A car plant moves saloon bodies between its shops on hand-pushed dollies, which hold up the line. We want to offer a flat-bed driverless vehicle that follows floor tape and carries one body shell on a fixture.

1. Payload 1000 kg, lowered on by hoist. The shell rests at four 35.2 mm master holes, 1340 mm above the floor. Two are 500 mm apart; two, 3195 mm further forward, are 806 mm apart. This length scatters ±1 mm. Place the shell within ±0.5 mm.
2. Some bodies are also supported at floor and sills and held sideways at three places a side, reset by hand over 120 mm.
3. At least 0.9 m/s laden on straights, and 1% ramps. 48 V; drive motors 3.8 kW in all.
4. The route is one-way, with magnetic tape 30 to 50 mm wide and 500 mm free beside the vehicle. An attendant must also move it sideways and turn it on the spot.
5. At most 6.1 m long, 1.95 m wide and 2 t empty. Fitters step on the deck: at most 330 mm high.
6. Indoors, 5 to 40 °C, with grinding dust. Floor dips reach 12 mm.
7. Four hours' work between charges, moving half the time. It charges by itself at 100 A from floor electrodes 140 mm apart across the route, 10 to 20 mm high, their middle 190 mm right of the tape.
8. The battery must lift out by hoist without work on live poles. A dead vehicle must be pushable.
9. People walk alongside: ISO 3691-4 applies.
10. 30 vehicles a year, at a making cost of €45,000 or less.
11. We build special vehicles, with fabrication, machining, painting and electrical assembly, and the usual suppliers of castings, forgings, mouldings, extrusions, gears, printed parts and standard components.

**Design reasoning**

**What the floor and the load ask**

At the 2 t limit, the laden vehicle weighs 3 t. Rolling at 2% takes 590 N, a 1% ramp 290 N and a start at 0.5 m/s² 1500 N: 2.4 kN in all. An emergency stop at 1.5 m/s² puts 1000 kg × 1.5 = 1.5 kN on whatever locates the shell. A stiff shell may rock on two of its four supports, so each must bear 4.9 kN.

**Moving sideways under a 330 mm deck**

| Choice | Taken | Rejected, and why |
|---|---|---|
| Drive | Two steered drive wheels on the centre line, four casters | Two fixed wheels driven at different speeds: can't go sideways |
| Wheel and bearing | 250 mm wheel rising into the slewing ring's bore | Ring above the wheel: 250 + 3 gap + 12 + 29 + 12 + 21 swing + 4 deck = 331 mm |
| Smaller wheel | – | 200 mm: the same gear case would hang 9 mm above the floor |
| Traction motor | Beside the wheel | Upright: its 260 mm length won't fit |
| Suspension | Swing arm | Vertical slides: the wheel's pull tilts them and they can bind |

The drive wheels stand 3100 mm apart. Each steers ±110°, enough to go sideways or spin. Each unit turns in a circle of about 605 mm, between arm cheeks 632 mm apart.

**Grip that doesn't depend on the payload**

The casters carry the load; springs press the drive wheels down. Two springs of 1020 N act 835 mm from the pivot, the wheel 540 mm: 2 × 1020 × 835/540 = 3.15 kN. With some 0.95 kN of the unit's weight, the wheel has 4.1 kN. Over ±15 mm of travel this varies from 2.9 to 5.3 kN.

If a caster hangs over a dip, two may carry everything. At a planned 1.4 t empty, that is (1400 + 1000 − 836)/2 = 782 kg against a rating of 900. The rating is reached at about 1.64 t empty, or 1.53 t if a drive wheel hangs in the same dip, so the casters set a tighter mass limit than the brief. The pieces as drawn come to roughly 1.65 t: weight must be saved or stronger casters chosen. Pushed laden with its drive wheels raised, the vehicle needs stronger ones anyway: (1650 + 1000)/2 = 1325 kg each; whether such casters fit under the 295 mm deck must be checked.

**Torque at the two driven axes**

| Axis | Needed | Available |
|---|---|---|
| Traction, both wheels | 2.4 kN | 2 × 175 N m / 0.125 m = 2.8 kN rated |
| Steering, each | 0.7 × 5.3 kN × 100 mm / 4 = 93 N m on the spot | 1.27 N m × 28 × 7, less losses: 220 N m |

A 1.5 kW, 3000 rpm motor drives each wheel through two spur stages, 37.4:1. That gives 80 rpm, or 1.05 m/s. The final teeth carry 175/0.080 = 2.2 kN on 24 mm of face in module 1.5, about 200 MPa at the root and twice that at peak. So the gears are case-hardened. The wheel sits between a 6207 and a 6206 bearing; in one direction of travel the overhung final gear adds to the 6207's load.

The slewing ring's outer teeth are also the steering gear. One bought part thus serves as bearing and final stage, which helps the cost. Motor cables rise ahead of the wheel, lie flat between two horns and slide out to a hanging loop, so ±110° needs no slip ring.

**Frame and fixture**

Two 100 × 180 × 5 mm box beams run most of the length. They also carry the harness and wall the electrical bay. Bulkheads, a panel below and a foam-sealed hatch above keep grinding dust out.

The fixture is welded tube on four seats. Its front pin posts stand 700 mm beyond the seats. Without a brace, 2.45 kN a side would be shared there by a lower and an upper rail: 1.23 kN × 283 mm / 4800 mm³ = about 73 MPa in the lower one if they share equally, and at most double if the shell rocks. The uprights behind would take (1.23 kN × 303 mm + 1.04 kN of pull × 165 mm)/4800 mm³ = 113 MPa, or 227 if it rocks, and S235 yields at 235. So a strap of 50 × 6 mm crosses each side's front bay, from the rear upright, level with the rail behind it, down to the front upright's foot. It takes 2.45 kN × 803/528 = 3.7 kN of pull, or 7.5 if the shell rocks: 25 MPa. A load test must confirm the brace. The model that follows lacks the stronger casters and whatever the air change for charging asks for; these and the stop on a dusty floor hold up its release.

One round 35 mm pin places the shell. A 34.8 mm diamond pin sets its heading and gives about 1.1 mm lengthwise. Two 30 mm pins only guide. The round pin takes the whole stop: 1.5 kN × 382 mm / 5800 mm³ = 99 MPa at its post's foot. Where the floor grips well, the brakes can reach (2 × 8 N m × 37.4/0.125 m + 470 N)/2400 kg = 2.2 m/s², and the foot about 145 MPa, against a yield of 235. For other bodies there are screw-in rests, sill arms, and hand-clamped side bars.

**Charging and battery**

At 2.4 t laden, moving takes 471 N × 1.05 m/s / 0.7 = 0.71 kW; the controls take at most 0.29 kW. Four hours at half duty use 4 × (0.35 + 0.29) = 2.6 kWh. Forty nickel-cadmium cells of 120 Ah hold 5.8 kWh. Lead-acid suffers from partial charges; lithium would be lighter but needs closer cell management. The price is venting, lye and cadmium: the tray is a tight pan, and used cells go back to their maker. The bay is open above, but the air change that keeps hydrogen from gathering where it charges must be worked out.

A crank lowers two sprung brass pins 36 mm, to 4 mm above the floor. Electrodes 10 to 20 mm high use 6 to 16 mm of their 20 mm give.

**People beside the flanks**

A scanner guards the nose, and a safety edge each flank. In bends the tail swings into the route's free 500 mm: with both wheels at 30°, its corner moves outward at up to atan(2690/3500) = 38° to straight ahead. The corner's rounding can then press on a leg over its first 150 × sin 38° = 92 mm. Edges that ended with the flank would miss that, so each runs 120 mm further, backed by a milled block. The edge switches within 3 mm and gives 13 more. Safe speed therefore falls with steering angle: 1.05 m/s to 1°, 0.5 to 3°, 0.25 to 10°, 0.15 to 30°, then 0.1. The tail has no scanner, so the vehicle runs by itself only forward. Other moves need a held pendant.

**Making thirty a year**

Few parts justify tooling. Gear cases, 60 a year, are milled from plate: a casting would need a pattern and still the same bores. Flat deck plates need no bending.

| Pieces | Material | Process |
|---|---|---|
| Main and end beams | S355 box | Sawn, welded |
| Rails, hoops, cross members | S235 | Sawn, tube-bent or laser-cut and folded; welded |
| Deck; skirts | S235, 4 mm; DC01, 2 mm | Laser; corners rolled |
| Gear case, cover, cheek; corner blocks | 6061-T6 | Milled |
| Gears, layshafts | 16MnCr5 | Turned, hobbed, hardened, ground |
| Turning and sprung plates | S355, 12 mm | Laser, then machined |
| Contact guide, yoke | Acetal | Sawn, drilled |
| Cable chute, liner | PA12 | Powder sintered |
| Battery link covers, 39 a vehicle | TPE | Moulded |
| Fixture and posts | S235 | Sawn, laser-cut, welded |

The moulded covers are the main exception, at 1170 a year; the edge rails and rubbing strips need simple extrusion dies. Motors, drives, bearings, casters, cells and safety devices are bought.

**Assembly and service**

Weld, tap and paint the frame; bolt on the casters. Build each drive unit on the bench and raise it from below. Fit collector, sensors, wired panel and harness, then skirts and deck. Lower the battery in, bolt down the fixture, and dowel the posts once set.

Hatches over wheels and electrics slide out under or beside the fixture. One plug parts both battery poles, and a hoist takes the pack by two ears. Screwing both units' hanger bolts 30 mm further in lifts the drive wheels (30 − 23.7) × 540/835 = about 4 mm off a flat floor, so the vehicle rolls on its casters. For 12 mm dips they must go 45 mm in: (45 − 23.7) × 540/835 = about 14 mm.

**Check against the brief**

| Target | Verdict |
|---|---|
| 1000 kg | Missed until the casters are stronger; then to be tested at overload; static sums above |
| Shell at 1340 mm, within ±0.5 mm | Pins allow ±0.1 mm at the round one, ±0.2 across at the diamond; setting of the posts to be tested |
| Length scatter ±1 mm | About ±1.1: met only if the posts are set within 0.1 mm |
| Other bodies, 120 mm reset | Travel met: 135 and 160 mm; support points to be tried with each body |
| 0.9 m/s, 1% ramp | The drive suffices: 1.05 m/s, 2.8 kN; whether steering corrections on straights stay within 1°, and the stop on a dusty floor, are to be tested; bends are much slower |
| 48 V, 3.8 kW | Met: 2 × 1.5 + 2 × 0.4 kW |
| Tape, sideways, on the spot | Met by layout; tracking to be tested |
| 6.1 × 1.95 m | Met: about 5.51 × 1.76 m |
| Deck 330 mm | Height met: 295, and 300 at the panel hatch's screws; stiffness underfoot to be tested |
| 2 t empty | Met by sums: planned at 1.4 t, roughly 1.65 t as drawn; but the casters allow only 1.53 to 1.64 t |
| 12 mm dips | Travel met: ±15 mm; grip in a dip to be tested |
| Dust, 5 to 40 °C | To be tested |
| Four hours | 2.6 of 5.8 kWh; to be tested |
| Floor charging | Pin travel met; missed until the air change is worked out; 100 A heating to be tested |
| Battery change, pushing | Battery met by layout; pushing laden missed until the casters are stronger, then to be tested, as a 4 mm lift doesn't clear every dip and 14 mm only just does |
| ISO 3691-4 | To be tested and assessed; the edges cover the tail corners by the sum above |
| €45,000 | Not costed, so not shown: parts and hours must be priced; served by flat plates, milled cases and the geared ring |

Weak spots: a 1.5 m/s² stop needs a grip of about 0.38 at 2.4 t, (3600 − 470)/8200, or 0.42 at 2.65 t, and 0.03 more down a 1% ramp. The flank speeds rely on it: the stop must be measured on a dusty floor. If 0.9 m/s then carries a flank further than the edge's 13 mm, deeper edges are needed, for which the 1.95 m width leaves room. At full bump the arm's front edge clears the deck by only 1.3 mm, while a fitter on a wheel hatch bends it 1000 × 700³/(48 × 210,000 × 3730) = 9 mm; so nobody may ride there. The fixture's front overhang needs a measured load test.

design.py (build123d, millimetres) builds the pieces and their assembly, and ends with product, the parts list, where each made piece names the folder of its shop programs. Its other words: bodies: what moves as one, the first standing still; joins: how the copies of a body hold; joints: a tree, each at 0 in the pose drawn; stops: copies that meet at the end of a range; couples: gears, screws, belts and cables; followers: pushed along until they touch; rolls: how it runs on the floor; springs: their two ends; cables: drawn only; order: each copy with the way it comes from, and how far; show: about six seconds of the product at work; along: threaded on before the wire is fixed; carries: the load of its use; yearly: how many are made in a year; spec: the ratings, loads, sizes and flows of such a product; drives: what moves each axis; tools: tool points with their payload. Part 1 of 6:

FILE: design.py
"""Flat-bed car body carrier: a tape-guided vehicle with two steered drive wheels, four casters and a tube fixture.

x runs across, y along (the battery is at the rear, -y), z up.
"""
import math

from build123d import *


SIDES = (-1, 1)  # left, right; or rear, front
RIGHT, LEFT, AHEAD, BEHIND, UP, DOWN = (1, 0, 0), (-1, 0, 0), (0, 1, 0), (0, -1, 0), (0, 0, 1), (0, 0, -1)
PITCH = {3: 0.5, 4: 0.7, 5: 0.8, 6: 1, 8: 1.25, 10: 1.5, 12: 1.75, 16: 2}
LEAD_IN = 0.5
CLEAR = {3: 3.4, 4: 4.5, 5: 5.5, 6: 6.6, 8: 9, 10: 11, 16: 17.5}
SET_HOLE = 14  # round an M10 flange bolt, it gives 2 mm of setting each way, for what the welding leaves
DOWEL_GRIP = 0.03  # a hole that alone holds its dowel is reamed so much under size
SLOT_PLAY, SLOT_DRAW = 0.04, 2  # the slot for the second dowel of a pair is so much wider and longer than the dowel

# Body
LENGTH, WIDTH, DECK_Z, SKIRT_GAP, CORNER_R = 5500, 1700, 295, 50, 150
DECK_T, SKIRT_T, SEAM, SKIN_SCREW = 4, 2, 1, 5
END_Y, SIDE_X, TOP = LENGTH / 2, WIDTH / 2, DECK_Z - DECK_T
SKIRT_H, SKIRT_Z = TOP - SKIRT_GAP, (TOP + SKIRT_GAP) / 2
SKIRT_SEAMS = (-2420, -560, 1300, 2560)
BAY_X, BAY_Y, SILL_Z, SILL_LIP = 483, -2370, 127, 42
BAY_STRIP_X, BAY_STRIP_Y, BAY_EAR_Y = 500, -2300, -2440
DECK_SEAM_X, WING_SEAM_Y = 430, 900
HATCH_W, HATCH_L = 745, 1015  # seam to seam: a wheel's hatch slides out between the seats, and those in the middle under the fixture's base rail
HATCH_Y = WING_SEAM_Y + HATCH_L / 2
PANEL_HATCH_Y, SEAL_T, SEAL_FITTED, SEAL_MARGIN = 530, 3, 2, 2  # one hatch, on foam that is squeezed by a third, closes the electrical bay
PULL, PULL_WALL, PULL_BARB = (110, 44, 20), 1.5, 0.5  # its cut-out and depth
NOSE_PULLS, HATCH_PULL_X = [(s * 395, 2230, 90) for s in SIDES], 335  # x, y, turn
WHEEL_HATCH_PULLS, PANEL_HATCH_PULLS = [(s * 180, 440, 0) for s in SIDES], [(HATCH_PULL_X, s * 250, 90) for s in SIDES]
MIDDLE_HATCH_PULLS = [(HATCH_PULL_X, (PANEL_HATCH_Y + WING_SEAM_Y) / 2, 90)]
BEACON_X, BEACON_Y, STOP_X, STOP_Y = 810, 2540, 710, 2607
BEACON_SCREWS, BEACON_LEAD = ((-25, -18), (-25, 18)), -15  # inboard of the frame's hoop
EYE_X, EYE_YS, EYE_THREAD = 463, (-2330, 2180), (16, 27)
AERIAL_AT, DECK_PLUG_AT, SOCKET_HOLE = (-400, 2660), (-510, 450), 12.5
BUTTON_YS, BUTTON_Z, BUTTON_HOLE = (2340, 2490), 203, 22.3  # IEC 60947-5-1 22 mm panel hole
SWITCH_X, SWITCH_T, SWITCH_YS, SWITCH_WINDOW = SIDE_X - 26, 3, (-300, -20), (250, 100)  # isolator and sockets stand behind a window in the right skirt
ISOLATOR_Y, ISOLATOR_HOLE, ISOLATOR_SCREWS = -240, 56, ((-28, -28), (28, -28), (28, 28), (-28, 28))
PENDANT_Y, CHARGE_Y, CHARGE_HOLE = -85, -150, 40.5
SCANNER_Y, SCANNER_WINDOW, SCANNER_SCREWS = 2696, (900, 50), ((-35, -40), (35, -40), (-35, 0), (35, 0))
SCANNER_SOCKETS = {"outputs": -25, "data": 0, "fields": 25}
STRIP_HALF, STRIP_H, STRIP_T = 2600, 40, 12
STRIP_SECTION = [(0, -STRIP_H / 2), (STRIP_T - 3, -STRIP_H / 2), (STRIP_T, 3 - STRIP_H / 2), (STRIP_T, STRIP_H / 2 - 3), (STRIP_T - 3, STRIP_H / 2), (0, STRIP_H / 2)]
EDGE_YS, EDGE_H, EDGE_DEEP, EDGE_WALL, EDGE_LIP, EDGE_OUT = (-2720, 2600), 30, 12, 2, 0.8, 28  # at the tail it runs on past the start of the corner's rounding
CORNER_BLOCK = (45, 80, 12)  # backs it there: width, length, depth of its thread
EDGE_STOP = (EDGE_DEEP - EDGE_WALL, 40, 22)  # one fills each end of the rail, under the rubber
EDGE_LEAD = (2520, 115, 10)  # y, z and diameter of the hole for the edge's lead

# Welded frame
BEAM_W, BEAM_H, BEAM_WALL, BEAM_X, BEAM_YS = 100, 180, 5, 430, (-2250, 2100)
BEAM_Y, BEAM_Z, BEAM_IN, BEAM_OUT = sum(BEAM_YS) / 2, TOP - BEAM_H / 2, BEAM_X - BEAM_W / 2, BEAM_X + BEAM_W / 2
END_BEAM_W = 60
END_BEAM_YS = (BEAM_YS[0] - END_BEAM_W / 2, BEAM_YS[1] + END_BEAM_W / 2)
RAIL, RAIL_WALL, RAIL_HALF, POST_BAR = 40, 5, 2420, 15
RAIL_X, RAIL_Y = SIDE_X - SKIRT_T - RAIL / 2, END_Y - SKIRT_T - RAIL / 2
RAIL_IN, HOOP_R = RAIL_X - RAIL / 2, CORNER_R - SKIRT_T - RAIL / 2
RAIL_ZS = (SKIRT_GAP + RAIL / 2, TOP - RAIL / 2)
POST_H = SKIRT_H - 2 * RAIL
CROSS_T, CROSS_FLANGE, CROSS_R = 5, 50, 6
CROSS_WEBS = ((-1940, 1), (-925, 1), (-550, 1), (550, -1), (925, -1), (1940, -1))  # the web's outer face, and the way its flanges point
CROSS_HOLE_XS, CROSS_BOLT_XS, CROSS_BOLT_Z = (-310, 0, 310), (-250, -130, 130, 250), 160
BULKHEAD_WEBS, BULKHEAD_SCREW_XS, BULKHEAD_SCREW_Y = CROSS_WEBS[2:4], (-330, -110, 110, 330), 515  # the middle pair are the end walls of the electrical bay
HATCHWAY_Y = BULKHEAD_WEBS[1][0] - CROSS_FLANGE
HARNESS_Z, GROMMET_D = 240, 50
CONDUIT_D, CONDUIT_WALL, CONDUIT_L, CONDUIT_HOLE = 48.3, 2.5, 70, 48.5  # 1 1/2 inch PVC pipe
BEAM_PORTS = (-2100, -350, 350, 2100)  # cable holes, from the beam's middle
CHEEK_T, CHEEK_PORT = 5, (-2342, 230)
END_HOOP = [(RAIL_X, RAIL_HALF - RAIL_Y), (RAIL_X, 0), (-RAIL_X, 0), (-RAIL_X, RAIL_HALF - RAIL_Y)]
HALF_HOOP = [*END_HOOP[:2], (BAY_X + CHEEK_T, 0)]
PAD_T, EYE_BLOCK = 12, (40, 40, 25)
OUTRIGGER_YS = sorted(s * y for s in SIDES for y in (320, WING_SEAM_Y, 1405, 1695))
SKIRT_BOLT_YS, MIDDLE_SCREW_DZ = (-1700, -1400, -320, 320, 1400, 1700, 2040), 55
END_POST_XS = (BAY_X + CHEEK_T + RAIL / 2, 685)
END_SCREW_XS = (-465, -280, -95, 95, 280, 465)
RAIL_SCREW_YS, HOOP_SCREW_YS = tuple(range(-2200, 2201, 400)), (2450, 2580)
SIDE_SCREW_YS = sorted([*RAIL_SCREW_YS, *(s * y for s in SIDES for y in HOOP_SCREW_YS)])
EDGE_SCREW_YS = [EDGE_YS[0] + EDGE_STOP[1] / 2, *SIDE_SCREW_YS]  # the first one goes into the corner block
EDGE_STOP_YS = (EDGE_SCREW_YS[0], EDGE_SCREW_YS[-1])
DECK_RAIL_YS = [s * y for s in SIDES for y in (*range(165, 2146, 330), 2380, 2405)]
MIDDLE_SCREW_DY = 645  # with its partner, it gives both middle hatches the same holes
WING_BEAM_YS, HATCH_BEAM_YS = ([BEAM_Y + s * y for s in SIDES for y in ys] for ys in ((250, 1000, 1700, 2100), (MIDDLE_SCREW_DY, PANEL_HATCH_Y + WING_SEAM_Y - MIDDLE_SCREW_DY, 2100)))
PANEL_BEAM_YS = [BEAM_Y + 210 * k for k in range(-2, 3)]
DECK_BEAM_DX, DECK_END_XS = 20, (-237, 237)
WING_SCREWS = [(RAIL_X, y) for y in DECK_RAIL_YS] + [(BEAM_X + DECK_BEAM_DX, y) for y in WING_BEAM_YS]
HATCH_SCREWS = [(s * (BEAM_X - DECK_BEAM_DX), y) for s in SIDES for y in HATCH_BEAM_YS] + [(x, y) for x in DECK_END_XS for y in END_BEAM_YS]
PANEL_HATCH_SCREWS = [(s * (BEAM_X - DECK_BEAM_DX), y) for s in SIDES for y in PANEL_BEAM_YS] + [(x, s * BULKHEAD_SCREW_Y) for s in SIDES for x in BULKHEAD_SCREW_XS]
LEDGE, LEDGE_SCREWS = (30, 960, 10), [(s * (BEAM_IN - 18), y) for s in SIDES for y in (-450, 0, 450)]  # a pair carries the panel, and a pair each wheel's hatch
PANEL_SILL_Y, PANEL_SILL_SCREWS = HATCHWAY_Y - LEDGE[0] / 2, [(sx * 120, sy * (HATCHWAY_Y - 17)) for sx in SIDES for sy in SIDES]  # two sills close the panel's seat all round

# Battery: forty cells in series
CELL_W, CELL_L, CELL_H, CELL_PITCH, ROW_PITCH, ROWS = 88, 80, 204, 90, 82, 4
POLE_X, POLE_H, CELL_LID, VENT_Y = 24, 8, 13, 27
CELL_XS = sorted(s * (ROW_PITCH / 2 + POLE_X + k * CELL_PITCH) for s in SIDES for k in range(5))
TRAY_T, TRAY_R, TRAY_SIDE, TRAY_LIP, TRAY_L, TRAY_PLAY = 3, 3, 205, 65, 334, (4, 2)  # the pack is lowered into the bay with this play across and along
TRAY_LEDGE_W, TRAY_LEDGE_T, TRAY_LEDGE_H = 40, 5, 50
TRAY_WEB_T, TRAY_WEB_H, TRAY_EAR_Z, TRAY_EAR_D, TRAY_EAR_HOLE = 4, 190, 214, 36, 20  # from the tray's floor
TRAY_X, TRAY_Y, TRAY_Z = BAY_X - TRAY_PLAY[0], -RAIL_Y + RAIL / 2 + TRAY_PLAY[1] + TRAY_L / 2, SKIRT_GAP + TRAY_LEDGE_T
ROW_YS = [TRAY_Y + (k - (ROWS - 1) / 2) * ROW_PITCH for k in range(ROWS)]
CELL_Z = TRAY_Z + TRAY_T
CELL_TOP = CELL_Z + CELL_H
LINK_Z, LINK_W, LINK_T = CELL_TOP + POLE_H, 22, 3
BARREL_D, POLE_SCREW_L, POLE_WASHERS = 14, 16, ((16, 1.6), (18, 2))  # ISO 7089 plain washer, and DIN 6796 spring washer pressed flat
SHORT_LINK, LONG_LINK = CELL_PITCH - 2 * POLE_X, ROW_PITCH
COVER_W, COVER_H, COVER_R, COVER_WALL, COVER_DRAFT, COVER_BARB, COVER_OVER = 27, 28, 7, 2, 1, 0.5, 18
TERMINAL_SPAN, TERMINAL_NOTCH = CELL_PITCH, (13, 4, 23)  # its cover takes in the last link; the corner is open for the lug
PACKER_H, PACKER_L = 40, 300
PROBE, PROBE_X, PROBE_Z = (30, 14, 4), CELL_XS[3], 200  # on the hidden face of the front row
FUSE, FUSE_X, FUSE_Z, FUSE_SCREW_DX = (110, 40, 52), 386, 145, 62.5  # on the rear end beam, under the bay strip
FUSE_SOCKETS = {"in": (-35, 15), "out": (35, 40)}  # along it, and out from the beam
CONNECTOR, CONNECTOR_X, CONNECTOR_Z = (84, 72, 30), 180, 195  # each half of the battery connector, beside the fuse; its mouth
CONNECTOR_NOSE, CONNECTOR_KEY, CONNECTOR_PLAY, CONNECTOR_SCREW_XS = (30, 60, 20), (8, 3), 0.2, (44, 70)
LATCH_W, LATCH_T, LATCH_ROOT, LATCH_NIB, LATCH_BARB = 14, 2, (-30, -24), (4, 8, 1.5), 0.7  # a thumb lifts it; the nib runs from x to x, and is so high
CONNECTOR_LEADS = {"plus": 18, "probe": 0, "minus": -18}  # up from its middle

# Axes
AXLE_YS, WHEEL_D, WHEEL_W, STEER_RANGE, TRAVEL = (-1550, 1550), 250, 100, 110, 15
AXLE_Z = WHEEL_D / 2
CASTER_X, CASTER_H, CASTER_D, CASTER_W, CASTER_TRAIL = 645, TOP - RAIL - PAD_T, 200, 50, 50
CASTER_BOLTS = [(sx * 52.5, sy * 40) for sx in SIDES for sy in SIDES]  # caster plate 140 x 110, holes 105 x 80
CASTER_PAD, GUSSET, GUSSET_DY = (250, 340), (250, 120, 8), 164

# Drive unit, about its steering axis, with the traction motor at +y
MODULE, MOTOR_TEETH, LAY_TEETH, GEAR_TEETH, BACKLASH = 1.5, 17, 18, 107, 0.1
LAY_Y = MODULE * (GEAR_TEETH + LAY_TEETH) / 2
MOTOR_Y = LAY_Y + MODULE * (GEAR_TEETH + MOTOR_TEETH) / 2
GEAR_D, LAY_D, PINION_D = (MODULE * (teeth + 2) for teeth in (GEAR_TEETH, LAY_TEETH, MOTOR_TEETH))
CASE_X, CASE_FLOOR, CASE_FACE, COVER_X, CASE_HALF, CASE_R = 56, 83, 131, 151, 91, 15
CASE_OUTLINE = [(-CASE_HALF, -CASE_HALF), (150, -CASE_HALF), (250, -60), (250, CASE_HALF), (-CASE_HALF, CASE_HALF)]  # y, and z from the axle
GEAR_ROOM, PINION_ROOM, PINION_WAY, SEAL_D = 168, 40, 36, 62
MAIN_BEARING, CHEEK_BEARING, LAY_BEARING = (35, 72, 17), (30, 62, 16), (17, 40, 12)  # 6207, 6206, 6203
MAIN_BEARING_X, CHEEK_BEARING_X, LAY_BEARING_XS = 65, -76, (70, 132)
MAIN_SEAT, CHEEK_SEAT, LAY_SEAT = (bearing[1] + 0.02 for bearing in (MAIN_BEARING, CHEEK_BEARING, LAY_BEARING))  # H7: only the inner rings, which turn, are pressed
LAY_RELIEF, END_FLOAT = (34, 2), 0.3  # the second bearing of each shaft stands off its shoulder, so that no tolerance preloads the pair
COVER_FLOOR, CHEEK_FLOOR = LAY_BEARING_XS[1] + LAY_BEARING[2] + END_FLOAT, CHEEK_BEARING_X + CHEEK_BEARING[2] + END_FLOAT
M6_DEEP, M8_DEEP, M10_DEEP, DOWEL_DEEP, AXLE_TAP, BAR_TAP = 13, 16, 15, 11, 23, 18
COVER_SCREWS = [(-74, -72), (47, -81), (165, -68), (235, -20), (235, 72), (165, 68), (47, 81), (-74, 72)]
COVER_DOWELS, COVER_JACKS = [(235, 20), (-81, 48)], [(-78, -46), (235, 46)]  # screws in the two M8 jacking threads push the cover off
MOTOR_PILOT, MOTOR_BOLTS = (95, 5), [(sy * 46, sz * 46) for sy in SIDES for sz in SIDES]  # 110 servo frame: pilot 95, M8 on a circle of 130, keyed shaft 19 x 40
MOTOR_SHAFT, MOTOR_SOCKET_XS = (18.99, CASE_X, CASE_X + 40), (-118, -84)
NEEDLE_BEARING = (16, 22, 12)  # HK 1612, in the cover
NEEDLE_SEAT = NEEDLE_BEARING[1] - 0.03
CHEEK_XS, CHEEK_SHOULDER = (-81, -56), 54
CHEEK_OUTLINE = [(-38, -52), (38, -52), (70, CASE_HALF), (-70, CASE_HALF)]
CHEEK_MID, CASE_MID = sum(CHEEK_XS) / 2, (CASE_X + CASE_FLOOR) / 2
CASE_TOP_SCREWS = [(CASE_MID, -60), (CASE_MID, 20), (CASE_MID, 80), (CASE_MID, 185), (112, 205)]  # all clear of the slewing ring: gearbox and wheel drop out under it
CHEEK_TOP_SCREWS = [(CHEEK_MID, y) for y in (-45, 0, 45)]
CASE_TOP_DOWELS, CHEEK_TOP_DOWELS = [(CASE_MID, -20), (CASE_MID, 210)], [(CHEEK_MID, -22.5), (CHEEK_MID, 22.5)]
# Turned pieces: (diameter, from, to) along the wheel's axis
AXLE_STEPS = [(30.01, -75.5, -59), (34.97, -59, 48), (42, 48, 65), (35.01, 65, 110)]
HUB_STEPS, HUB_BORE = [(46, -60, -52), (59.95, -52, 7), (130, 7, 21), (60, 21, 48)], [(35, -60, 36), (36, 36, 48)]
RIM_STEPS, RIM_BORE = [(200, -50, 50)], [(180, -50, -7), (60, -7, 7), (180, 7, 50)]
WHEEL_BOLTS = [(50 * math.cos(k * math.pi / 3), 50 * math.sin(k * math.pi / 3)) for k in range(6)]
FINAL_STEPS, FINAL_BORE = [(46, 82, 86), (GEAR_D, 86, 110)], [(34.97, 82, 110)]
FIRST_STEPS, FIRST_BORE = [(GEAR_D, 113, 128), (24, 128, 132)], [(19.99, 113, 132)]
LAY_STEPS = [(17.01, 70, 82), (22, 82, 85), (LAY_D, 85, 113), (20.02, 113, 131.5), (17.01, 131.5, 144)]
PINION_STEPS, PINION_BORE = [(30, 64, 99), (21, 99, 113), (PINION_D, 113, 129), (NEEDLE_BEARING[0] - 0.01, 129, 142)], [(19, 64, 97)]
KEYWAY_END, RUN_OUT_D = 92, 8  # the pinion's blind keyway ends in a cross hole
WASHER_D, WASHER_T = 38, 5
GEAR_WINDOWS, GEAR_WINDOW_D = [(50 * math.sin(k * math.pi / 3), 50 * math.cos(k * math.pi / 3)) for k in range(6)], 25
# DIN 6885 keys: width, height, depth in the shaft, length, middle
HUB_KEY, FINAL_KEY, FIRST_KEY = (10, 8, 5, 70, 0), (10, 8, 5, 25, 96), (6, 6, 3.5, 14, 122)
MOTOR_KEY, STEER_KEY = (6, 6, 3.5, 22, 77), (6, 6, 3.5, 22, 18)
TURN_Z, PLATE_T = AXLE_Z + CASE_HALF, 12
TURN_OUTLINE = [(-55, -275), (55, -275), (152, -90), (152, 240), (40, 240), (-90, 135), (-152, 60), (-152, -90)]
WHEEL_SLOT = (108, -94, 94)
# The seven motor cables lie side by side in a band. It rises ahead of the wheel, runs back over it between two horns, and slides out through the sprung plate into a hanging bight.
BAND_W, BAND_H, GUIDE_WALL, SADDLES = 56, 9.5, 2.5, [(-125, -105), (-125, 72), (0, 140)]  # no two of them can cross in that height
DUCT_YS, CHUTE_R, HORN_D, HORN_Y = (98, 113), 24, 56, 70
HORNS = [(s * (BAND_W + HORN_D) / 2, HORN_Y) for s in SIDES]
GUARD_D, GUARD_T, GUARD_RISE, GUARD_PLAY = 236, 6, 25, 0.5
GUARD_POSTS = [(sx * 95, sy * 45) for sx in SIDES for sy in SIDES]
RING_MODULE, RING_TEETH, STEER_TEETH, STEER_REDUCER, RING_BACKLASH = 2.5, 140, 20, 28, 0.15
STEER_Y = -RING_MODULE * (RING_TEETH + STEER_TEETH) / 2
RING_Z, RING_H, RING_STEP, RING_BORE, RACE_D = TURN_Z + PLATE_T, 28, 2, 240, 298
INNER_R, OUTER_R, RING_DOWEL = 134, 161, 10
INNER_BOLTS, OUTER_BOLTS = ([(r * math.cos((k + 0.5) * math.pi / 4), r * math.sin((k + 0.5) * math.pi / 4)) for k in range(8)] for r in (INNER_R, OUTER_R))
INNER_DOWELS, OUTER_DOWELS = ([(s * r, 0) for s in SIDES] for r in (INNER_R, OUTER_R))
STEER_STEPS, STEER_BORE = [(36, 5, 15), (RING_MODULE * (STEER_TEETH + 2), 15, 39)], [(20, 5, 32), (28, 32, 39)]  # from the reducer's face
STEER_END = STEER_BORE[0][2] - 0.5  # the shaft ends short, so that the washer draws the pinion on its shoulder
STEER_PILOT, STEER_FLANGE, STEER_BOLTS = 60, (84, 15), [(sx * 33.5, sy * 33.5) for sx in SIDES for sy in SIDES]  # the pinion passes the pilot's bore
STOP_PIN, STOP_R, STEER_STOP = (16, 35), 250, STEER_RANGE + 5  # a pin on the turning plate meets one of two under the sprung plate
STOP_HOLE = round(STOP_PIN[0] - DOWEL_GRIP, 2)
STOP_ANGLE = math.radians(STEER_STOP) + 2 * math.asin(STOP_PIN[0] / 2 / STOP_R)
TURNING_STOP, FIXED_STOPS = (0, -STOP_R), [(s * STOP_R * math.sin(STOP_ANGLE), -STOP_R * math.cos(STOP_ANGLE)) for s in SIDES]

# Swing arm, in the drive unit's coordinates
PIVOT_Y, PIVOT_Z, ARM_X = -540, 150, 316  # ARM_X: the inner face of its cheeks
ARM_MID, SWING = ARM_X + PLATE_T / 2, math.degrees(math.asin(TRAVEL / -PIVOT_Y))
RING_SEAT = (364, 1)
SPRUNG_Z = RING_Z + RING_STEP + RING_H - RING_SEAT[1]
# Two ribs carry the wheel's load out to the cheeks, and keep the ring's seat flat within 0.03
REAR_RIB_H, REAR_RIB_WALL, REAR_RIB_YS, FRONT_RIB_H, FRONT_RIB_YS = 60, 3, (-325, -285), 25, (185, 205)
SPRUNG_X, SPRUNG_BORE = ARM_X + PLATE_T + 8, 280
SPRUNG_HALF = [(140, REAR_RIB_YS[0]), (190, -100), (SPRUNG_X, -100), (SPRUNG_X, 150), (180, FRONT_RIB_YS[1])]
SPRUNG_WINDOW, SPRUNG_WINDOW_AT = (104, 90, 15), (238, -15)  # with the wheel turned, the gear case's outer screws come out through it
CLAMP_HOLES = [(s * 265, y) for s in SIDES for y in (-80, 100)]  # hold the plate on the mill
CHANNEL_W, MOUTH_R, MOUTH_Y, SPOUT_R = BAND_W + 2 * (GUIDE_WALL + GUARD_PLAY), 25, -135, 30
BIGHT_Z, BIGHT_W = 140, 65  # with the wheel straight
LID_T, LID_HALF = 2, [(54, REAR_RIB_YS[0]), (54, -170), (193, -60), (193, 60), (110, 100)]
LID_SCREWS = [(s * x, y) for s in SIDES for x, y in ((183, 45), (43, -190), (43, -270))]
CENTRE_SWITCH, CENTRE_SWITCH_Z, CENTRE_SCREW_DX, CENTRE_SCREW_SEAT = (50, 18, 25), 242, 18, 20  # on the rear rib, 2 mm from the turning plate's stop pin when the wheel stands straight
ARM_TUBE_D, ARM_TUBE_WALL, ARM_DEEP, ARM_END, ARM_ACCESS_D = 50, 5, 70, 33, 22
PIVOT_BORE, PIVOT_BOLT_YS, PIVOT_FLANGE, PIVOT_BOSS_H = 20, (-45, 45), (60, 23, 11), 25.5  # UCFL 204; flange: middle, ears, thickness
PIVOT_RING, PIVOT_SET_Z, PIVOT_SET_TURNS = (29.6, 2.3, 33.3), 28.8, (-60, 60)
PIVOT_PAD = (140, 70, 15)
STUB_STEPS = [(30, -4, 0), (PIVOT_BORE - 0.04, 0, 44)]
SPRING_Y, SPRING_TOP = 295, 214
SPRING_D, SPRING_WIRE, SPRING_COILS, SPRING_FITTED, SPRING_FREE = 60, 7, 9.5, 125, 184  # 17.3 N/mm, 1020 N as fitted: with the unit's weight, 4.1 kN on the wheel
SPRING_Z = SPRING_TOP - SPRING_FITTED
SHELF_W, SHELF_YS, CUP = 70, (-115, 33), (70, 3, 12)  # from the spring's axis; the cup's diameter, wall and height
ARM_OUTLINE = [(PIVOT_Y - ARM_END, PIVOT_Z + ARM_END), (PIVOT_Y - ARM_END, PIVOT_Z - ARM_END), (-470, PIVOT_Z - ARM_END), (-280, SPRUNG_Z - ARM_DEEP), (115, SPRUNG_Z - ARM_DEEP),
               (185, SPRING_Z), (252, SPRING_Z), (252, 150), (FRONT_RIB_YS[1] + 7, SPRUNG_Z), (REAR_RIB_YS[0] - 10, SPRUNG_Z)]  # y, z
BOSS_D, HANGER_HOLE, HANGER_L, HANGER_FLANGE, HANGER_THREAD = 40, 25, 120, 34.5, 30
HANGER_SLOT = 5  # the hole is drawn out away from the pivot, where the bolt leans while the springs are free


def before_swing(y, z, angle):
    """The height of the arm's point at y that a swing by angle brings to z."""
    angle = math.radians(angle)
    return round(PIVOT_Z + (z - PIVOT_Z - (y - PIVOT_Y) * math.sin(angle)) / math.cos(angle), 2)


BOSS_TOP = before_swing(SPRING_Y + BOSS_D / 2 - LEAD_IN, SPRING_TOP, SWING) - SPRING_Z  # meets the bracket in bump
HANGER_Z = before_swing(SPRING_Y + HANGER_FLANGE / 2, SPRING_TOP + PAD_T, -SWING)  # the bolt's flange meets it in droop
BOSS_STEPS = [(32, -PLATE_T - 5, 0), (BOSS_D, 0, BOSS_TOP)]

# Charging collector
COLLECTOR_X, COLLECTOR_Y, PIN_DX, THROW = 190, -650, 70, 18
BRACKET_T, BRACKET_R, BRACKET_W, BRACKET_L, BRACKET_Z, BRACKET_BACK, BRACKET_FRONT = 4, 4, 200, 148, 105, 85, 150
BRACKET_EAR = (80, 30)  # the front flange narrows to this width at this height
CONTACT_GUIDE, GUIDE_SCREW_DY, YOKE = (200, 50, 30), 15, (180, 30, 20)
CONTACT_Z, YOKE_Z, CONTACT_BORE, YOKE_HOLE, JAM_NUT_H = 40, 195, 20, 12.5, 6
CONTACT_STEPS = [(44, 0, 12), (19.85, 12, 102), (14.5, 102, 135), (12, 135, 197)]  # M12 on the thin end
CONTACT_THREAD_Z = YOKE_Z + YOKE[2] - CONTACT_Z - 2 * PITCH[12]
CONTACT_SPRING_Z, CONTACT_GIVE = CONTACT_Z + CONTACT_STEPS[1][2], YOKE_Z - CONTACT_Z - CONTACT_STEPS[2][2]  # floor electrodes 10 to 20 high take 6 to 16 of its 20
CONTACT_SPRING_D, CONTACT_WIRE, CONTACT_COILS, CONTACT_FITTED, CONTACT_FREE = 19, 2, 11, YOKE_Z - CONTACT_SPRING_Z, 70  # 60 to 85 N on the electrode
YOKE_ROD_DX, YOKE_ROD_BORE, YOKE_ROD_STEPS = 30, 12, [(11.85, BRACKET_Z - CONTACT_GUIDE[2] - YOKE_Z, 0)]
RETURN_D, RETURN_WIRE, RETURN_COILS, RETURN_FITTED, RETURN_FREE = 18, 1.5, 16, YOKE_Z - BRACKET_Z, 130  # 2 x 25 N lift 15 N
CAM_D, CAM_W, CAM_BORE, CAM_SET, CAM_SHAFT_L = 60, 20, 12, 10, 31
CAM_STEPS = [(CAM_D, 0, CAM_W)]
ROLLER, ROLLER_Z = (12, 37, 12), 31  # 6301
CRANK_PIN_STEPS = [(CAM_BORE + 0.03, 0, CAM_W), (17, CAM_W, ROLLER_Z), (ROLLER[0] + 0.01, ROLLER_Z, ROLLER_Z + ROLLER[2])]
CAM_Y, CAM_Z = COLLECTOR_Y - ROLLER_Z - ROLLER[2] / 2, YOKE_Z + YOKE[2] + ROLLER[1] / 2 - THROW
CAM_MOTOR_BOLTS = [(sx * 24, sz * 24) for sx in SIDES for sz in SIDES]

# Sensors and electrical panel
SENSOR_PLATE, SENSOR_Z, SENSOR_SCREW_DX = (300, 125, 5), 30, 80
SENSOR_SCREW_Z = 66
PANEL, SOUNDER_MOUTH = (750, 990, 4), 30
PANEL_Z = TOP - BEAM_H + LEDGE[2] + PANEL[2]
BOARD, BOARD_AT, STANDOFF_H = (110, 190, 1.6), (-230, -20), 8
BOARD_HOLES = [(sx * 50, y) for sx in SIDES for y in (-89, 0, 89)]
BOARD_PLUGS = {"24 V": (46, -74), "safe supply": (46, -58), "rear brake": (46, -42), "front brake": (46, -26), "cam motor": (46, 18), "charge coil": (46, 34), "sounder": (46, 50), "link": (46, 70),
               "beacon 1": (-46, -74), "beacon 2": (-46, -58), "beacon 3": (-46, -42), "beacon 4": (-46, -26), "start button": (-46, 44), "body sensor": (-46, 66)}
SOCKET_H, FOOT_T, FOOT_OVER = 10, 3, 12
# Units on the panel: width, length and height of the case; places (x, y, turn); sockets on top (x, y, diameter)
GEAR_ON_PANEL = {
    "Traction drive": ((110, 180, 50), [(75, -330, 0), (-75, 330, 180)], {"U": (-42, -60, 12), "V": (-27, -60, 12), "W": (-12, -60, 12), "encoder": (10, -60, 14), "safety": (35, -60, 12),
                                                                          "plus": (35, 65, 14), "minus": (10, 65, 14), "can in": (-15, 65, 10), "can out": (-35, 65, 10)}),
    "Steering drive": ((90, 130, 38), [(-65, -350, 0), (65, 350, 180)], {"motor": (20, -40, 14), "encoder": (-15, -40, 14), "safety": (-25, 0, 12), "plus": (30, 45, 10), "minus": (12, 45, 10), "can in": (-10, 45, 10), "can out": (-28, 45, 10)}),
    "Fuse holder": ((60, 130, 35), [(255, -310, 0)], {"in": (0, -45, 18), "out": (0, 45, 18), "control": (-18, 20, 10), "sense": (-18, -5, 8), "charge": (18, 20, 13), "socket": (18, 0, 12), "precharge": (18, -20, 8)}),
    "Main contactor": ((70, 110, 70), [(255, -130, 0)], {"in": (15, -30, 18), "out": (-15, 30, 18), "coil": (-20, -35, 10), "mirror": (-20, -15, 10)}),
    "Precharge relay": ((40, 80, 40), [(325, -90, 0)], {"in": (0, -25, 8), "out": (0, 25, 8), "coil": (0, 0, 8)}),
    "Charge contactor": ((55, 80, 60), [(280, 40, 0)], {"in": (12, 20, 15), "out": (12, -20, 15), "coil": (-14, 0, 10)}),
    "Socket contactor": ((55, 80, 60), [(280, 170, 0)], {"in": (12, 20, 15), "out": (12, -20, 15), "coil": (-14, 0, 10), "tap": (-14, 24, 8)}),
    "Branch fuses": ((80, 130, 45), [(130, -90, 0)], {"feed": (0, -45, 18), "precharge": (28, -20, 8), "1": (-28, 45, 12), "2": (-9, 45, 12), "3": (10, 45, 10), "4": (28, 45, 10)}),
    "Distribution block": ((50, 110, 40), [(130, 80, 0)], {"feed": (0, -40, 18), **{str(k + 1): (12 * SIDES[k % 2], 20 * (k // 2) - 18, 13) for k in range(7)}}),
    "Battery monitor": ((50, 110, 40), [(50, 80, 0)], {"in": (0, -38, 18), "out": (0, 38, 18), "probe": (-14, -12, 8), "data": (-14, 12, 10), "sense": (14, -12, 8), "alarm": (14, 12, 8)}),
    "Converter": ((98, 160, 38), [(250, 340, 0)], {"plus": (30, -62, 10), "minus": (10, -62, 10), "charger": (-10, -62, 10), "1": (-30, -30, 10), "2": (-30, 0, 10), "3": (-30, 30, 10)}),
    "Computer": ((130, 150, 45), [(-245, 385, 0)], {"24 V": (45, 50, 10), "can": (45, -55, 10), "link": (20, -55, 10), "radio": (45, -25, 10), "safety": (20, -25, 10), "battery": (45, 5, 10),
                                                    "scanner": (-5, 0, 12), "rear tape": (-5, -55, 12), "front tape": (-5, 30, 12), "tags": (20, 55, 12)}),
    "Safety controller": ((135, 150, 60), [(-240, -270, 0)], {name: (26 * column - 52, 28 * row - 56, 10) for column, names in enumerate((
        ("stop 1", "stop 2", "stop 3", "stop 4", "reset"), ("scanner", "fields", "edge 1", "edge 2", "link"), ("rear centre", "front centre", "pendant", "pilot", "alarm"),
        ("mirror", "coil", "precharge", "rails", "24 V"), ("drive 1", "drive 2", "drive 3", "drive 4", "socket coil"))) for row, name in enumerate(names)}),
    "Radio": ((70, 100, 28), [(-30, 60, 0)], {"data": (-15, 35, 12), "aerial": (15, 35, 8)}),
    "Sounder": ((60, 60, 45), [(-30, -110, 0)], {"lead": (-20, 20, 8)}),
}

# Fixture
TUBE, TUBE_WIDE, TUBE_WALL, FIX_X = 40, 60, 3, 413
BASE_Z, TABLE_Z, RAISED_Z = 395, 923, 1108  # middles of its three levels
BASE_YS, TABLE_YS, RAISED_YS = (-2285, 2050), (-2430, 1395), (1370, 2110)
UPRIGHT_YS, TALL_YS, INNER_UPRIGHT = (-2265, -1475, -840, -200), (1415, 2020), (230, -1175)
WIDE_X, CAP_T = FIX_X - (TUBE_WIDE - TUBE) / 2, 2
BRACE, BRACE_ENDS = (50, 6), ((TALL_YS[0], TABLE_Z), (TALL_YS[1], BASE_Z))  # width and thickness; y, z
TOW_X, TOW_L, TOW_PIN_X, TOW_TAP, DOG_XS, DOG_H = -60, 140, -45, 19, (-100, 95, 180), 35
SEAT_YS, SEAT_PAD, SEAT_PAD_DY = (-1440, 1240), (100, 350), -30
SEAT_W, SEAT_ENDS, SEAT_TOWER, SEAT_LEDGE, BUFFER_Y, BUFFER_D = 50, (-130, 120), (-40, 80), 24, -70, 50
SEAT_X, SEAT_Z = FIX_X + TUBE / 2 - SEAT_W / 2, TOP + PAD_T
SEAT_H = BASE_Z - TUBE / 2 - SEAT_Z
SEAT_BOLTS = [(sx * 13, y) for sx in SIDES for y in (-113, 102)]
SHOE, SHOE_Y, SHOE_BOLT_YS, SHOE_BOLT_Z = (150, 68, 8), 20, (-15, 55), 357
FOOT, FOOT_PLATE_T, FOOT_BOLTS = (120, 110), 10, [(sx * 44, sy * 39) for sx in SIDES for sy in SIDES]
FOOT_DOWEL, FOOT_DOWELS = 8, [(0, s * 44) for s in SIDES]  # reamed through foot and pad once the post is set
PAD_DOWEL_HOLE = round(FOOT_DOWEL - DOWEL_GRIP, 2)
TABLE_FOOT_Z, RAISED_FOOT_Z = (z + TUBE / 2 + PAD_T for z in (TABLE_Z, RAISED_Z))
POST_TUBE_WALL, POST_CAP, PIN_CAP, FLANGE = 4, (50, 12), (50, 25), (110, 70, 10)
# Posts: x, y, top of the column
TAIL_POST, AXLE_POST, FLOOR_POST, SILL_POST = (360, -2265, 1142), (360, -1475, 1168), (403, -840, 1040), (403, -200, 1158)
SHELL_Z = 1340
TALL_POST, CLAMP_POST, NOSE_POST = (250, -1175, SHELL_Z - PIN_CAP[1]), (403, 1415, 1210), (403, 2020, SHELL_Z - PIN_CAP[1])
HEAD, HEAD_BAR_Z, HEAD_EAR, HEAD_EAR_T = (60, 60, 95), 60, 20, 12
HEAD_BOLTS = [(sx * 40, sy * 18) for sx in SIDES for sy in SIDES]
BAR_D, BAR_L, BAR_IN = 35, 220, (150, 115, 36)  # how far each pair of bars stands in from its post
BAR_STEPS, BAR_GROOVE = [(BAR_D - 0.06, 0, BAR_L)], (10.2, 4, 3, 174, BAR_L / 2)
HOLDER, HOLDER_RISE = (20, 40, 95), 52
PIN_D, PIN_L, PIN_TIP, STUD = 35, 80, (10, 24), 15
STUD_RELIEF = (9.4, -4, 0)
STUD_LINE = [(5, -STUD), (6, 1 - STUD), (6, STUD_RELIEF[1]), *((STUD_RELIEF[0] / 2, z) for z in STUD_RELIEF[1:])]  # M12, with its relief
TOMMY_D, TOMMY_Z = 8, 20  # a cross hole to tighten it by
BODY_PIN_L, BODY_PIN_LAND, BODY_PIN_SHANK = 45, 14, (16.03, -20, 0)
GUIDE_PIN_D, DIAMOND_D, DIAMOND_FLAT, DIAMOND_WAIST = 30, 34.8, 5, 12
REST_STEPS = [(49, 0, SHELL_Z - FLOOR_POST[2] - FLANGE[2] - HEAD[2])]
SILL_ARM, SILL_GUSSET = (280, 40, 10), (200, 65, 8)
SENSOR_TAB, SENSOR_TAB_Y, SENSOR_DX = (45, 30, 4), -120, 6
BODY_SENSOR_D, BODY_SENSOR_FLATS = 18, 24  # M18 x 1 barrel to IEC 60947-5-2

# The body shell that it carries
SHELL_WALL, ARCH_YS, ARCH_Z, ARCH_D = 12, (-1500, 1080), 1400, 680
SHELL_ROWS = [(-2440, 670, 1450, 2035), (-2390, 725, 1440, 2055), (-1950, 785, 1400, 2065), (-1400, 805, SHELL_Z, 2020), (700, 805, SHELL_Z, 1990), (1500, 755, SHELL_Z, 1910), (2110, 600, SHELL_Z, 1800)]  # y, half width, bottom, top
CABIN_ROWS = [(1940, 735, -2010, 800), (2230, 655, -1680, 410), (2420, 580, -1440, 150), (2465, 480, -1280, 0)]  # z, half width, rear, front
SIDE_WINDOWS = [[(-1500, 2050), (-660, 2030), (-660, 2380), (-1230, 2370)], [(-560, 2030), (470, 2020), (40, 2380), (-560, 2380)]]
DOORS = [[(-610, 1435), (-1060, 1435), (-1105, 1560), (-1190, 1740), (-1460, 1830), (-1560, 2040), (-1270, 2405), (-610, 2405)], [(520, 1435), (-610, 1435), (-610, 2405), (70, 2405), (540, 2020)]]  # y, z
SHELL_SEAM, SHELL_RELIEF, ARCH_FLARE = 8, 6, 65  # a seam's width; how far seams and dishes lie in, and flares and swages stand out
HANDLE_DISH, HANDLE_YS, HANDLE_Z = (150, 55), (-1220, -400), 1935
SWAGES = [(-2400, 1600, 1810, 1830), (-1090, 680, 1584, 1598), (-2460, -1760, 1672, 1796)]  # from y to y, and from z to z; the last runs round the tail
BADGE_DISH_D, LAMP_DISH = 140, [(485, 1820), (485, 2000), (390, 1990), (320, 1900), (315, 1820)]
BOOT_SEAM, BUMPER_CREASE_Z, TAIL_HOLES = (490, 1800), 1660, ((0, 1945, 100), (-145, 1565, 36))  # the boot lid's half width and lower edge; x, z, diameter
END_OPENINGS = [(-2000, -1400, [(590, 2110), (470, 2380)], 40), (100, 900, [(610, 2050), (480, 2380)], 40),  # screens
                (-2460, -2330, [(690, 1830), (680, 1985), (505, 1985), (505, 1830)], 15), (-2460, -2400, [(470, 1840), (470, 1965), (370, 1945), (335, 1840)], 15),  # tail lamps
                (-2460, -2400, [(640, 1510), (640, 1580), (520, 1580), (520, 1510)], 12), (2080, 2130, [(500, 1560), (500, 1730)], 20)]  # bumper mounts, grille


# ---------------------------------------------------------------- features that many pieces share

def at(x=0, y=0, z=0, up=UP, turn=0):
    """A place whose own z points along up, turned about it."""
    return Plane((x, y, z), x_dir=AHEAD if up[0] else RIGHT, z_dir=up).location * Rot(0, 0, turn)


def block(xs, ys, zs, mode=Mode.ADD):
    with Locations((sum(xs) / 2, sum(ys) / 2, sum(zs) / 2)):
        Box(*(abs(b - a) for a, b in (xs, ys, zs)), mode=mode)


def bosses(points, d, height, up=UP):
    with Locations(*(at(*p, up=up) for p in points)):
        Cylinder(d / 2, height, align=(Align.CENTER, Align.CENTER, Align.MIN))


def holes(points, d, depth, up=UP):
    """Holes into a face that looks along up."""
    with Locations(*(at(*p, up=up) for p in points)):
        Cylinder(d / 2, depth, align=(Align.CENTER, Align.CENTER, Align.MAX), mode=Mode.SUBTRACT)


def blind_taps(points, d, depth, up=UP):
    holes(points, d, depth, up)
    holes(points, round(d - PITCH[d] + 0.01, 1), depth + 3 * PITCH[d], up)


def countersinks(points, d, depth, up=UP):
    """For ISO 10642 screws."""
    holes(points, CLEAR[d], depth, up)
    with Locations(*(at(*p, up=up) for p in points)):
        Cone(d / 2, 1.12 * d, 0.62 * d, align=(Align.CENTER, Align.CENTER, Align.MAX), mode=Mode.SUBTRACT)


def lead_ins(points, d, up=UP):
    with Locations(*(at(*p, up=up) for p in points)):
        Cone(d / 2 - LEAD_IN, d / 2 + LEAD_IN, 2 * LEAD_IN, align=(Align.CENTER, Align.CENTER, Align.MAX), mode=Mode.SUBTRACT)


def seats(points, d, depth, up=UP):
    """Bores that fit, with their lead-in."""
    holes(points, d, depth, up)
    lead_ins(points, d, up)


def hole_and_slot(pair, d, depth, up=UP):
    """For two dowels that stand in the mating piece. The slot points at the hole, so their distance may scatter while nothing can turn."""
    first, second = map(Vector, pair)
    holes(pair[:1], d, depth, up)
    with BuildSketch() as slot:
        SlotOverall(d + SLOT_DRAW, d + SLOT_PLAY)
    extrude(Plane(second, x_dir=first - second, z_dir=up) * slot.sketch, depth, dir=-Vector(up), mode=Mode.SUBTRACT)


def on(points, z):
    return [(x, y, z) for x, y in points]


def box_section(w, h, wall):
    with BuildSketch() as section:
        RectangleRounded(w, h, 1.5 * wall)
        RectangleRounded(w - 2 * wall, h - 2 * wall, 0.5 * wall, mode=Mode.SUBTRACT)
    return section.sketch


def outline(points, r=0):
    with BuildSketch() as shape:
        with BuildLine():
            Polyline(*points, close=True)
        make_face()
        if r:
            fillet(shape.vertices(), r)
    return shape.sketch


def mirrored(half):
    """The points of an outline, from those of its +x half."""
    return half + [(-u, v) for u, v in half[::-1]]


def box_tube(plane, w, h, wall, length):
    """A length of box section, square to plane and centred on it."""
    extrude(plane * box_section(w, h, wall), length / 2, both=True)


def rounded(w, h, r):
    with BuildSketch() as shape:
        RectangleRounded(w, h, r)
    return shape.sketch


def quadrant(r, inner=0):
    """The quarter of a disc or ring between -x and +y."""
    with BuildSketch() as shape:
        Circle(r)
        if inner:
            Circle(inner, mode=Mode.SUBTRACT)
        Rectangle(2 * r, 2 * r, align=(Align.MAX, Align.MIN), mode=Mode.INTERSECT)
    return shape.sketch


def plate(w, h, t, r=3):
    extrude(rounded(w, h, r), t)


def pipe(d, wall, length):
    """About z, and centred on the origin."""
    Cylinder(d / 2, length)
    Cylinder(d / 2 - wall, length, mode=Mode.SUBTRACT)


def contour(steps, edge=LEAD_IN, inside=False):
    """The (radius, z) line of a stepped shaft or bore, with its sharp corners chamfered."""
    way, line = -1 if inside else 1, []
    for k, (d, z0, z1) in enumerate(steps):
        drops = [min(edge, way * (d - steps[n][0]) / 2) if 0 <= n < len(steps) else edge for n in (k - 1, k + 1)]
        line += [(d / 2 - way * drops[0], z0), (d / 2, z0 + drops[0])] if drops[0] > 0 else [(d / 2, z0)]
        line += [(d / 2, z1 - drops[1]), (d / 2 - way * drops[1], z1)] if drops[1] > 0 else [(d / 2, z1)]
    return [p for p, q in zip(line, [None, *line]) if q is None or math.dist(p, q) > 1e-6]


def turned(steps, bore=None, edge=LEAD_IN):
    """A stepped round body about z, with a bore right through if one is given."""
    inner = contour(bore, edge, inside=True) if bore else [(0, steps[0][1]), (0, steps[-1][2])]
    revolve(Plane.XZ * outline(contour(steps, edge) + inner[::-1]), Axis.Z)

def tooth_gaps(module, teeth, backlash):
    """The gaps of a 20 degree involute gear with a tooth on +x."""
    pitch = module * teeth / 2
    base, root, tip = pitch * math.cos(math.radians(20)), pitch - 1.25 * module, pitch + 1.1 * module
    involute = lambda r: math.tan(a := math.acos(min(base / r, 1))) - a
    half = lambda r: math.pi / teeth - (math.pi * module / 2 - backlash) / (2 * pitch) - involute(pitch) + involute(r)
    point = lambda r, s: (r * math.cos(half(r)), s * r * math.sin(half(r)))
    foot = root + 0.3 * module
    start = max(base, foot)
    with BuildSketch() as gap:
        with BuildLine():
            ThreePointArc(point(foot, -1), (root, 0), point(foot, 1))
            for s in SIDES:
                ThreePointArc(point(start, s), point((start + tip) / 2, s), point(tip, s))
                if start > foot:
                    Line(point(foot, s), point(start, s))
            Polyline(point(tip, -1), (tip + module, 0), point(tip, 1))
        make_face()
    return [gap.face().rotate(Axis.Z, (k + 0.5) * 360 / teeth) for k in range(teeth)]


def cut_teeth(module, teeth, backlash, step):
    extrude([Pos(0, 0, step[1]) * gap for gap in tooth_gaps(module, teeth, backlash)], step[2] - step[1], dir=UP, mode=Mode.SUBTRACT)


def key_shape(key):
    with BuildSketch() as shape:
        SlotOverall(key[3], key[0], rotation=90)
    return shape.sketch


def keyseat(key, shaft_d):
    """In a shaft along z, on its +x side."""
    extrude(Plane.YZ.offset(shaft_d / 2 - key[2]) * Pos(0, key[4]) * key_shape(key), key[1], dir=RIGHT, mode=Mode.SUBTRACT)


def keyway_top(key, bore_d):
    return bore_d / 2 + key[1] - key[2] + 0.3


def keyway(key, bore):
    block((0, keyway_top(key, bore[0][0])), (-key[0] / 2, key[0] / 2), (bore[0][1], bore[-1][2]), Mode.SUBTRACT)


def bent_section(points, t, r):
    """Sheet of thickness t along a line through its middle, bent to the inside radius r."""
    with BuildSketch() as section:
        with BuildLine():
            FilletPolyline(*points, radius=r + t / 2)
            offset(amount=t / 2, side=Side.BOTH, kind=Kind.INTERSECTION)
        make_face()
        for end, near in ((points[0], points[1]), (points[-1], points[-2])):
            with Locations(Location(end, math.degrees(math.atan2(end[1] - near[1], end[0] - near[0])))):
                Rectangle(t, 1.2 * t, align=(Align.MIN, Align.CENTER), mode=Mode.SUBTRACT)
    return section.sketch


# ---------------------------------------------------------------- standard parts

CAP_HEADS = {3: (5.5, 2.5), 4: (7, 3), 5: (8.5, 4), 6: (10, 5), 8: (13, 6), 10: (16, 8), 12: (18, 10)}  # head, key
BUTTON_HEADS = {4: 7.6, 5: 9.5, 8: 14}
FLANGE_HEADS = {10: (15, 9.2, 22.3), 16: (21, 14.4, HANGER_FLANGE)}  # across flats, height, flange
FLANGE_BOLTS = {"Caster bolt": (10, 20), "Seat screw": (10, 35), "Shoe bolt": (10, 20), "Foot bolt": (10, 20)}
HEXAGONS = {4: (7, 2.8, 3.2), 8: (13, 5.3, 6.8), 12: (18, 7.5, 10.8)}  # across flats, head, nut


def hexagon(across, z, height, mode=Mode.ADD):
    with BuildSketch() as shape:
        RegularPolygon(across / 2, 6, major_radius=False)
    extrude(Pos(0, 0, z) * shape.sketch, height, mode=mode)


def make_cap_screw(d, length):
    with BuildPart() as screw:
        bosses([(0, 0, -length)], d, length)
        bosses([(0, 0, 0)], CAP_HEADS[d][0], d)
        hexagon(CAP_HEADS[d][1], 0.45 * d, d, Mode.SUBTRACT)
    return screw.part


def make_button_screw(d, length):
    rim = BUTTON_HEADS[d] / 2
    with BuildPart() as screw:
        with BuildSketch(Plane.XZ):
            with BuildLine():
                Polyline((0.35 * d, 0.55 * d), (0, 0.55 * d), (0, -length), (d / 2, -length), (d / 2, 0), (rim, 0), (rim, 0.08 * d))
                RadiusArc((0.35 * d, 0.55 * d), (rim, 0.08 * d), d)
            make_face()
        revolve(axis=Axis.Z)
        hexagon(0.6 * d, 0.2 * d, d, Mode.SUBTRACT)
    return screw.part


def make_sunk_screw(d, length):
    with BuildPart() as screw:
        revolve(Plane.XZ * outline([(0, 0), (0, -length), (d / 2, -length), (d / 2, -0.62 * d), (1.12 * d, 0)]), Axis.Z)
        hexagon(0.6 * d, -0.4 * d, d, Mode.SUBTRACT)
    return screw.part


def make_hex_bolt(d, length):
    with BuildPart() as bolt:
        bosses([(0, 0, -length)], d, length)
        hexagon(HEXAGONS[d][0], 0, HEXAGONS[d][1])
    return bolt.part


def make_flange_bolt(d, length):
    """DIN 6921; the teeth that lock its flange aren't drawn"""
    across, height, flange = FLANGE_HEADS[d]
    with BuildPart() as bolt:
        bosses([(0, 0, -length)], d, length)
        bosses([(0, 0, 0)], flange, 0.2 * d)
        hexagon(across, 0, height)
    return bolt.part


def make_pole_screw():
    """With its two captive washers; the spring washer keeps the joint tight when the copper settles."""
    z = 0
    with BuildPart() as screw:
        for d, t in POLE_WASHERS:
            bosses([(0, 0, z)], d, t)
            z += t
        bosses([(0, 0, z - POLE_SCREW_L)], 8, POLE_SCREW_L)
        hexagon(HEXAGONS[8][0], z, HEXAGONS[8][1])
    return screw.part


def make_set_screw(d, length):
    with BuildPart() as screw:
        bosses([(0, 0, -length)], d, length)
        hexagon(d / 2, -d / 2, d, Mode.SUBTRACT)
    return screw.part


def make_nut(d, insert=0):
    across, _, height = HEXAGONS[d]
    with BuildPart() as nut:
        hexagon(across, 0, height)
        if insert:
            bosses([(0, 0, height)], 0.9 * across, insert)
        holes([(0, 0, height + insert)], d, height + insert)
    return nut.part


def make_thin_nut(d, across, height):
    with BuildPart() as nut:
        hexagon(across, 0, height)
        holes([(0, 0, height)], d, height)
    return nut.part


def make_ring(bore, d, height):
    """A washer, seal or needle bearing; also the room that a coil spring takes."""
    with BuildPart() as ring:
        bosses([(0, 0, 0)], d, height)
        holes([(0, 0, height)], bore, height)
    return ring.part


def make_dowel(d, length):
    with BuildPart() as dowel:
        turned([(d, 0, length)], edge=d / 10)
    return dowel.part


def make_key(key):
    with BuildPart() as body:
        extrude(key_shape(key), key[1])
    return body.part


def race_d(bearing):
    return bearing[0] + 0.32 * (bearing[1] - bearing[0])


def make_inner_ring(bearing):
    with BuildPart() as ring:
        turned([(race_d(bearing), 0, bearing[2])], [(bearing[0], 0, bearing[2])], edge=0.6)
    return ring.part


def make_outer_ring(bearing):
    """With its balls and seals in one solid"""
    with BuildPart() as ring:
        turned([(bearing[1], 0, bearing[2])], [(race_d(bearing) + 0.1, 0, bearing[2])], edge=0.6)
        for z, up in ((0, DOWN), (bearing[2], UP)):
            holes([(0, 0, z)], 0.86 * bearing[1], 0.5, up)
    return ring.part


def make_grommet(d, bore, t):
    with BuildPart() as grommet:
        turned([(d + 6, -t - 2.5, -t), (d, -t, 0), (d + 6, 0, 2.5)], [(bore, -t - 2.5, 2.5)], edge=0.8)
    return grommet.part


def make_standoff(d, across, height):
    with BuildPart() as pillar:
        hexagon(across, 0, height)
        bosses([(0, 0, 1 - 2 * d)], d, 2 * d - 1)
        holes([(0, 0, height)], d, 2 * d)
    return pillar.part


# ---------------------------------------------------------------- welded frame

def make_main_beam():
    """Power runs inside the right one, signals inside the left."""
    with BuildPart() as beam:
        box_tube(Plane.XZ, BEAM_W, BEAM_H, BEAM_WALL, BEAM_YS[1] - BEAM_YS[0])
        holes([(s * DECK_BEAM_DX, y - BEAM_Y, BEAM_H / 2) for s, ys in zip(SIDES, (HATCH_BEAM_YS + PANEL_BEAM_YS, WING_BEAM_YS)) for y in ys], SKIN_SCREW, BEAM_WALL)
        holes([(BEAM_W / 2, y, HARNESS_Z - BEAM_Z) for y in BEAM_PORTS], GROMMET_D, BEAM_W, RIGHT)
    return beam.part


def make_end_beam():
    with BuildPart() as beam:
        box_tube(Plane.YZ, END_BEAM_W, BEAM_H, BEAM_WALL, 2 * RAIL_IN)
        holes([(x, 0, BEAM_H / 2) for x in DECK_END_XS], SKIN_SCREW, BEAM_WALL)
        holes([(s * BEAM_X, END_BEAM_W / 2, HARNESS_Z - BEAM_Z) for s in SIDES], CONDUIT_HOLE, END_BEAM_W, AHEAD)
        holes([(FUSE_X + s * FUSE_SCREW_DX, -END_BEAM_W / 2, FUSE_Z - BEAM_Z) for s in SIDES], 4, BEAM_WALL, BEHIND)
        holes([(CONNECTOR_X + x, -END_BEAM_W / 2, CONNECTOR_Z - BEAM_Z) for x in CONNECTOR_SCREW_XS], 6, BEAM_WALL, BEHIND)
    return beam.part


def make_conduit():
    """Keeps the cables off the edges of both walls of an end beam. It is packed with sealing putty round them, so that the cells' gas stays out of the beams."""
    with BuildPart() as conduit:
        pipe(CONDUIT_D, CONDUIT_WALL, CONDUIT_L)
    return conduit.part


def make_beam_cap():
    """Closes an end beam below the top rail."""
    with BuildPart() as cap:
        plate(END_BEAM_W - 2, BEAM_H - RAIL - 2, CAP_T, 6)
    return cap.part


def cross_channel(hole_xs, bolt_xs, screw_xs=()):
    """The outer face of its web lies on z = 0, and its y is the vehicle's up."""
    half = (BEAM_H - CROSS_T) / 2
    with BuildPart() as member:
        extrude(Plane.YZ * bent_section([(-half, CROSS_FLANGE), (-half, CROSS_T / 2), (half, CROSS_T / 2), (half, CROSS_FLANGE)], CROSS_T, CROSS_R), BEAM_IN, both=True)
        holes([(x, HARNESS_Z - BEAM_Z, CROSS_T) for x in hole_xs], GROMMET_D, CROSS_T)
        holes([(x, CROSS_BOLT_Z - BEAM_Z, CROSS_T) for x in bolt_xs], CLEAR[8], CROSS_T)
        if screw_xs:
            holes([(x, BEAM_H / 2, BULKHEAD_WEBS[1][0] - BULKHEAD_SCREW_Y) for x in screw_xs], SKIN_SCREW, CROSS_T, AHEAD)
    return member.part


def make_cross_member():
    return cross_channel(CROSS_HOLE_XS[1:2], CROSS_BOLT_XS[1:3])


def make_rear_bulkhead():
    """Welded tight to both beams, and dressed flush on top for the hatch's seal. It carries the charging collector."""
    return cross_channel(CROSS_HOLE_XS[:2], CROSS_BOLT_XS[:2], BULKHEAD_SCREW_XS)


def make_front_bulkhead():
    """Welded and dressed like the rear one. It carries the tag reader."""
    return cross_channel(CROSS_HOLE_XS[1:2], CROSS_BOLT_XS[1:3], BULKHEAD_SCREW_XS)


def side_rail(deck_screw_ys):
    with BuildPart() as rail:
        box_tube(Plane.XZ, RAIL, RAIL, RAIL_WALL, 2 * RAIL_HALF)
        holes([(RAIL / 2, y, 0) for y in RAIL_SCREW_YS], SKIN_SCREW, RAIL_WALL, RIGHT)
        if deck_screw_ys:
            holes([(0, y, RAIL / 2) for y in deck_screw_ys], SKIN_SCREW, RAIL_WALL)
    return rail.part


def make_top_rail():
    return side_rail(DECK_RAIL_YS)


def make_low_rail():
    return side_rail(())


def hoop(path, screw_xs):
    """Box tube bent round the corners of the front end, with the middle of its cross leg on the origin."""
    with BuildPart() as tube:
        with BuildLine() as line:
            FilletPolyline(*path, radius=HOOP_R)
        sweep(Plane.XZ.offset(-path[0][1]) * Pos(path[0][0], 0) * box_section(RAIL, RAIL, RAIL_WALL), line.wire())
        holes([(x, RAIL / 2, 0) for x in screw_xs], SKIN_SCREW, RAIL_WALL, AHEAD)
        for x in {x for x, _ in path if abs(x) == RAIL_X}:
            side = math.copysign(1, x)
            holes([(x + side * RAIL / 2, y - RAIL_Y, 0) for y in HOOP_SCREW_YS], SKIN_SCREW, RAIL_WALL, (side, 0, 0))
    return tube.part


def make_end_hoop():
    return hoop(END_HOOP, [*END_SCREW_XS, *(s * x for s in SIDES for x in END_POST_XS)])


def make_half_hoop():
    return hoop(HALF_HOOP, END_POST_XS)


def make_outrigger():
    with BuildPart() as tube:
        box_tube(Plane.YZ, RAIL, RAIL, RAIL_WALL, RAIL_IN - BEAM_OUT)
    return tube.part


def frame_post(zs):
    with BuildPart() as post:
        box_tube(Plane.XY, RAIL, RAIL, RAIL_WALL, POST_H)
        holes([(RAIL / 2, 0, z) for z in zs], SKIN_SCREW, RAIL_WALL, RIGHT)
    return post.part
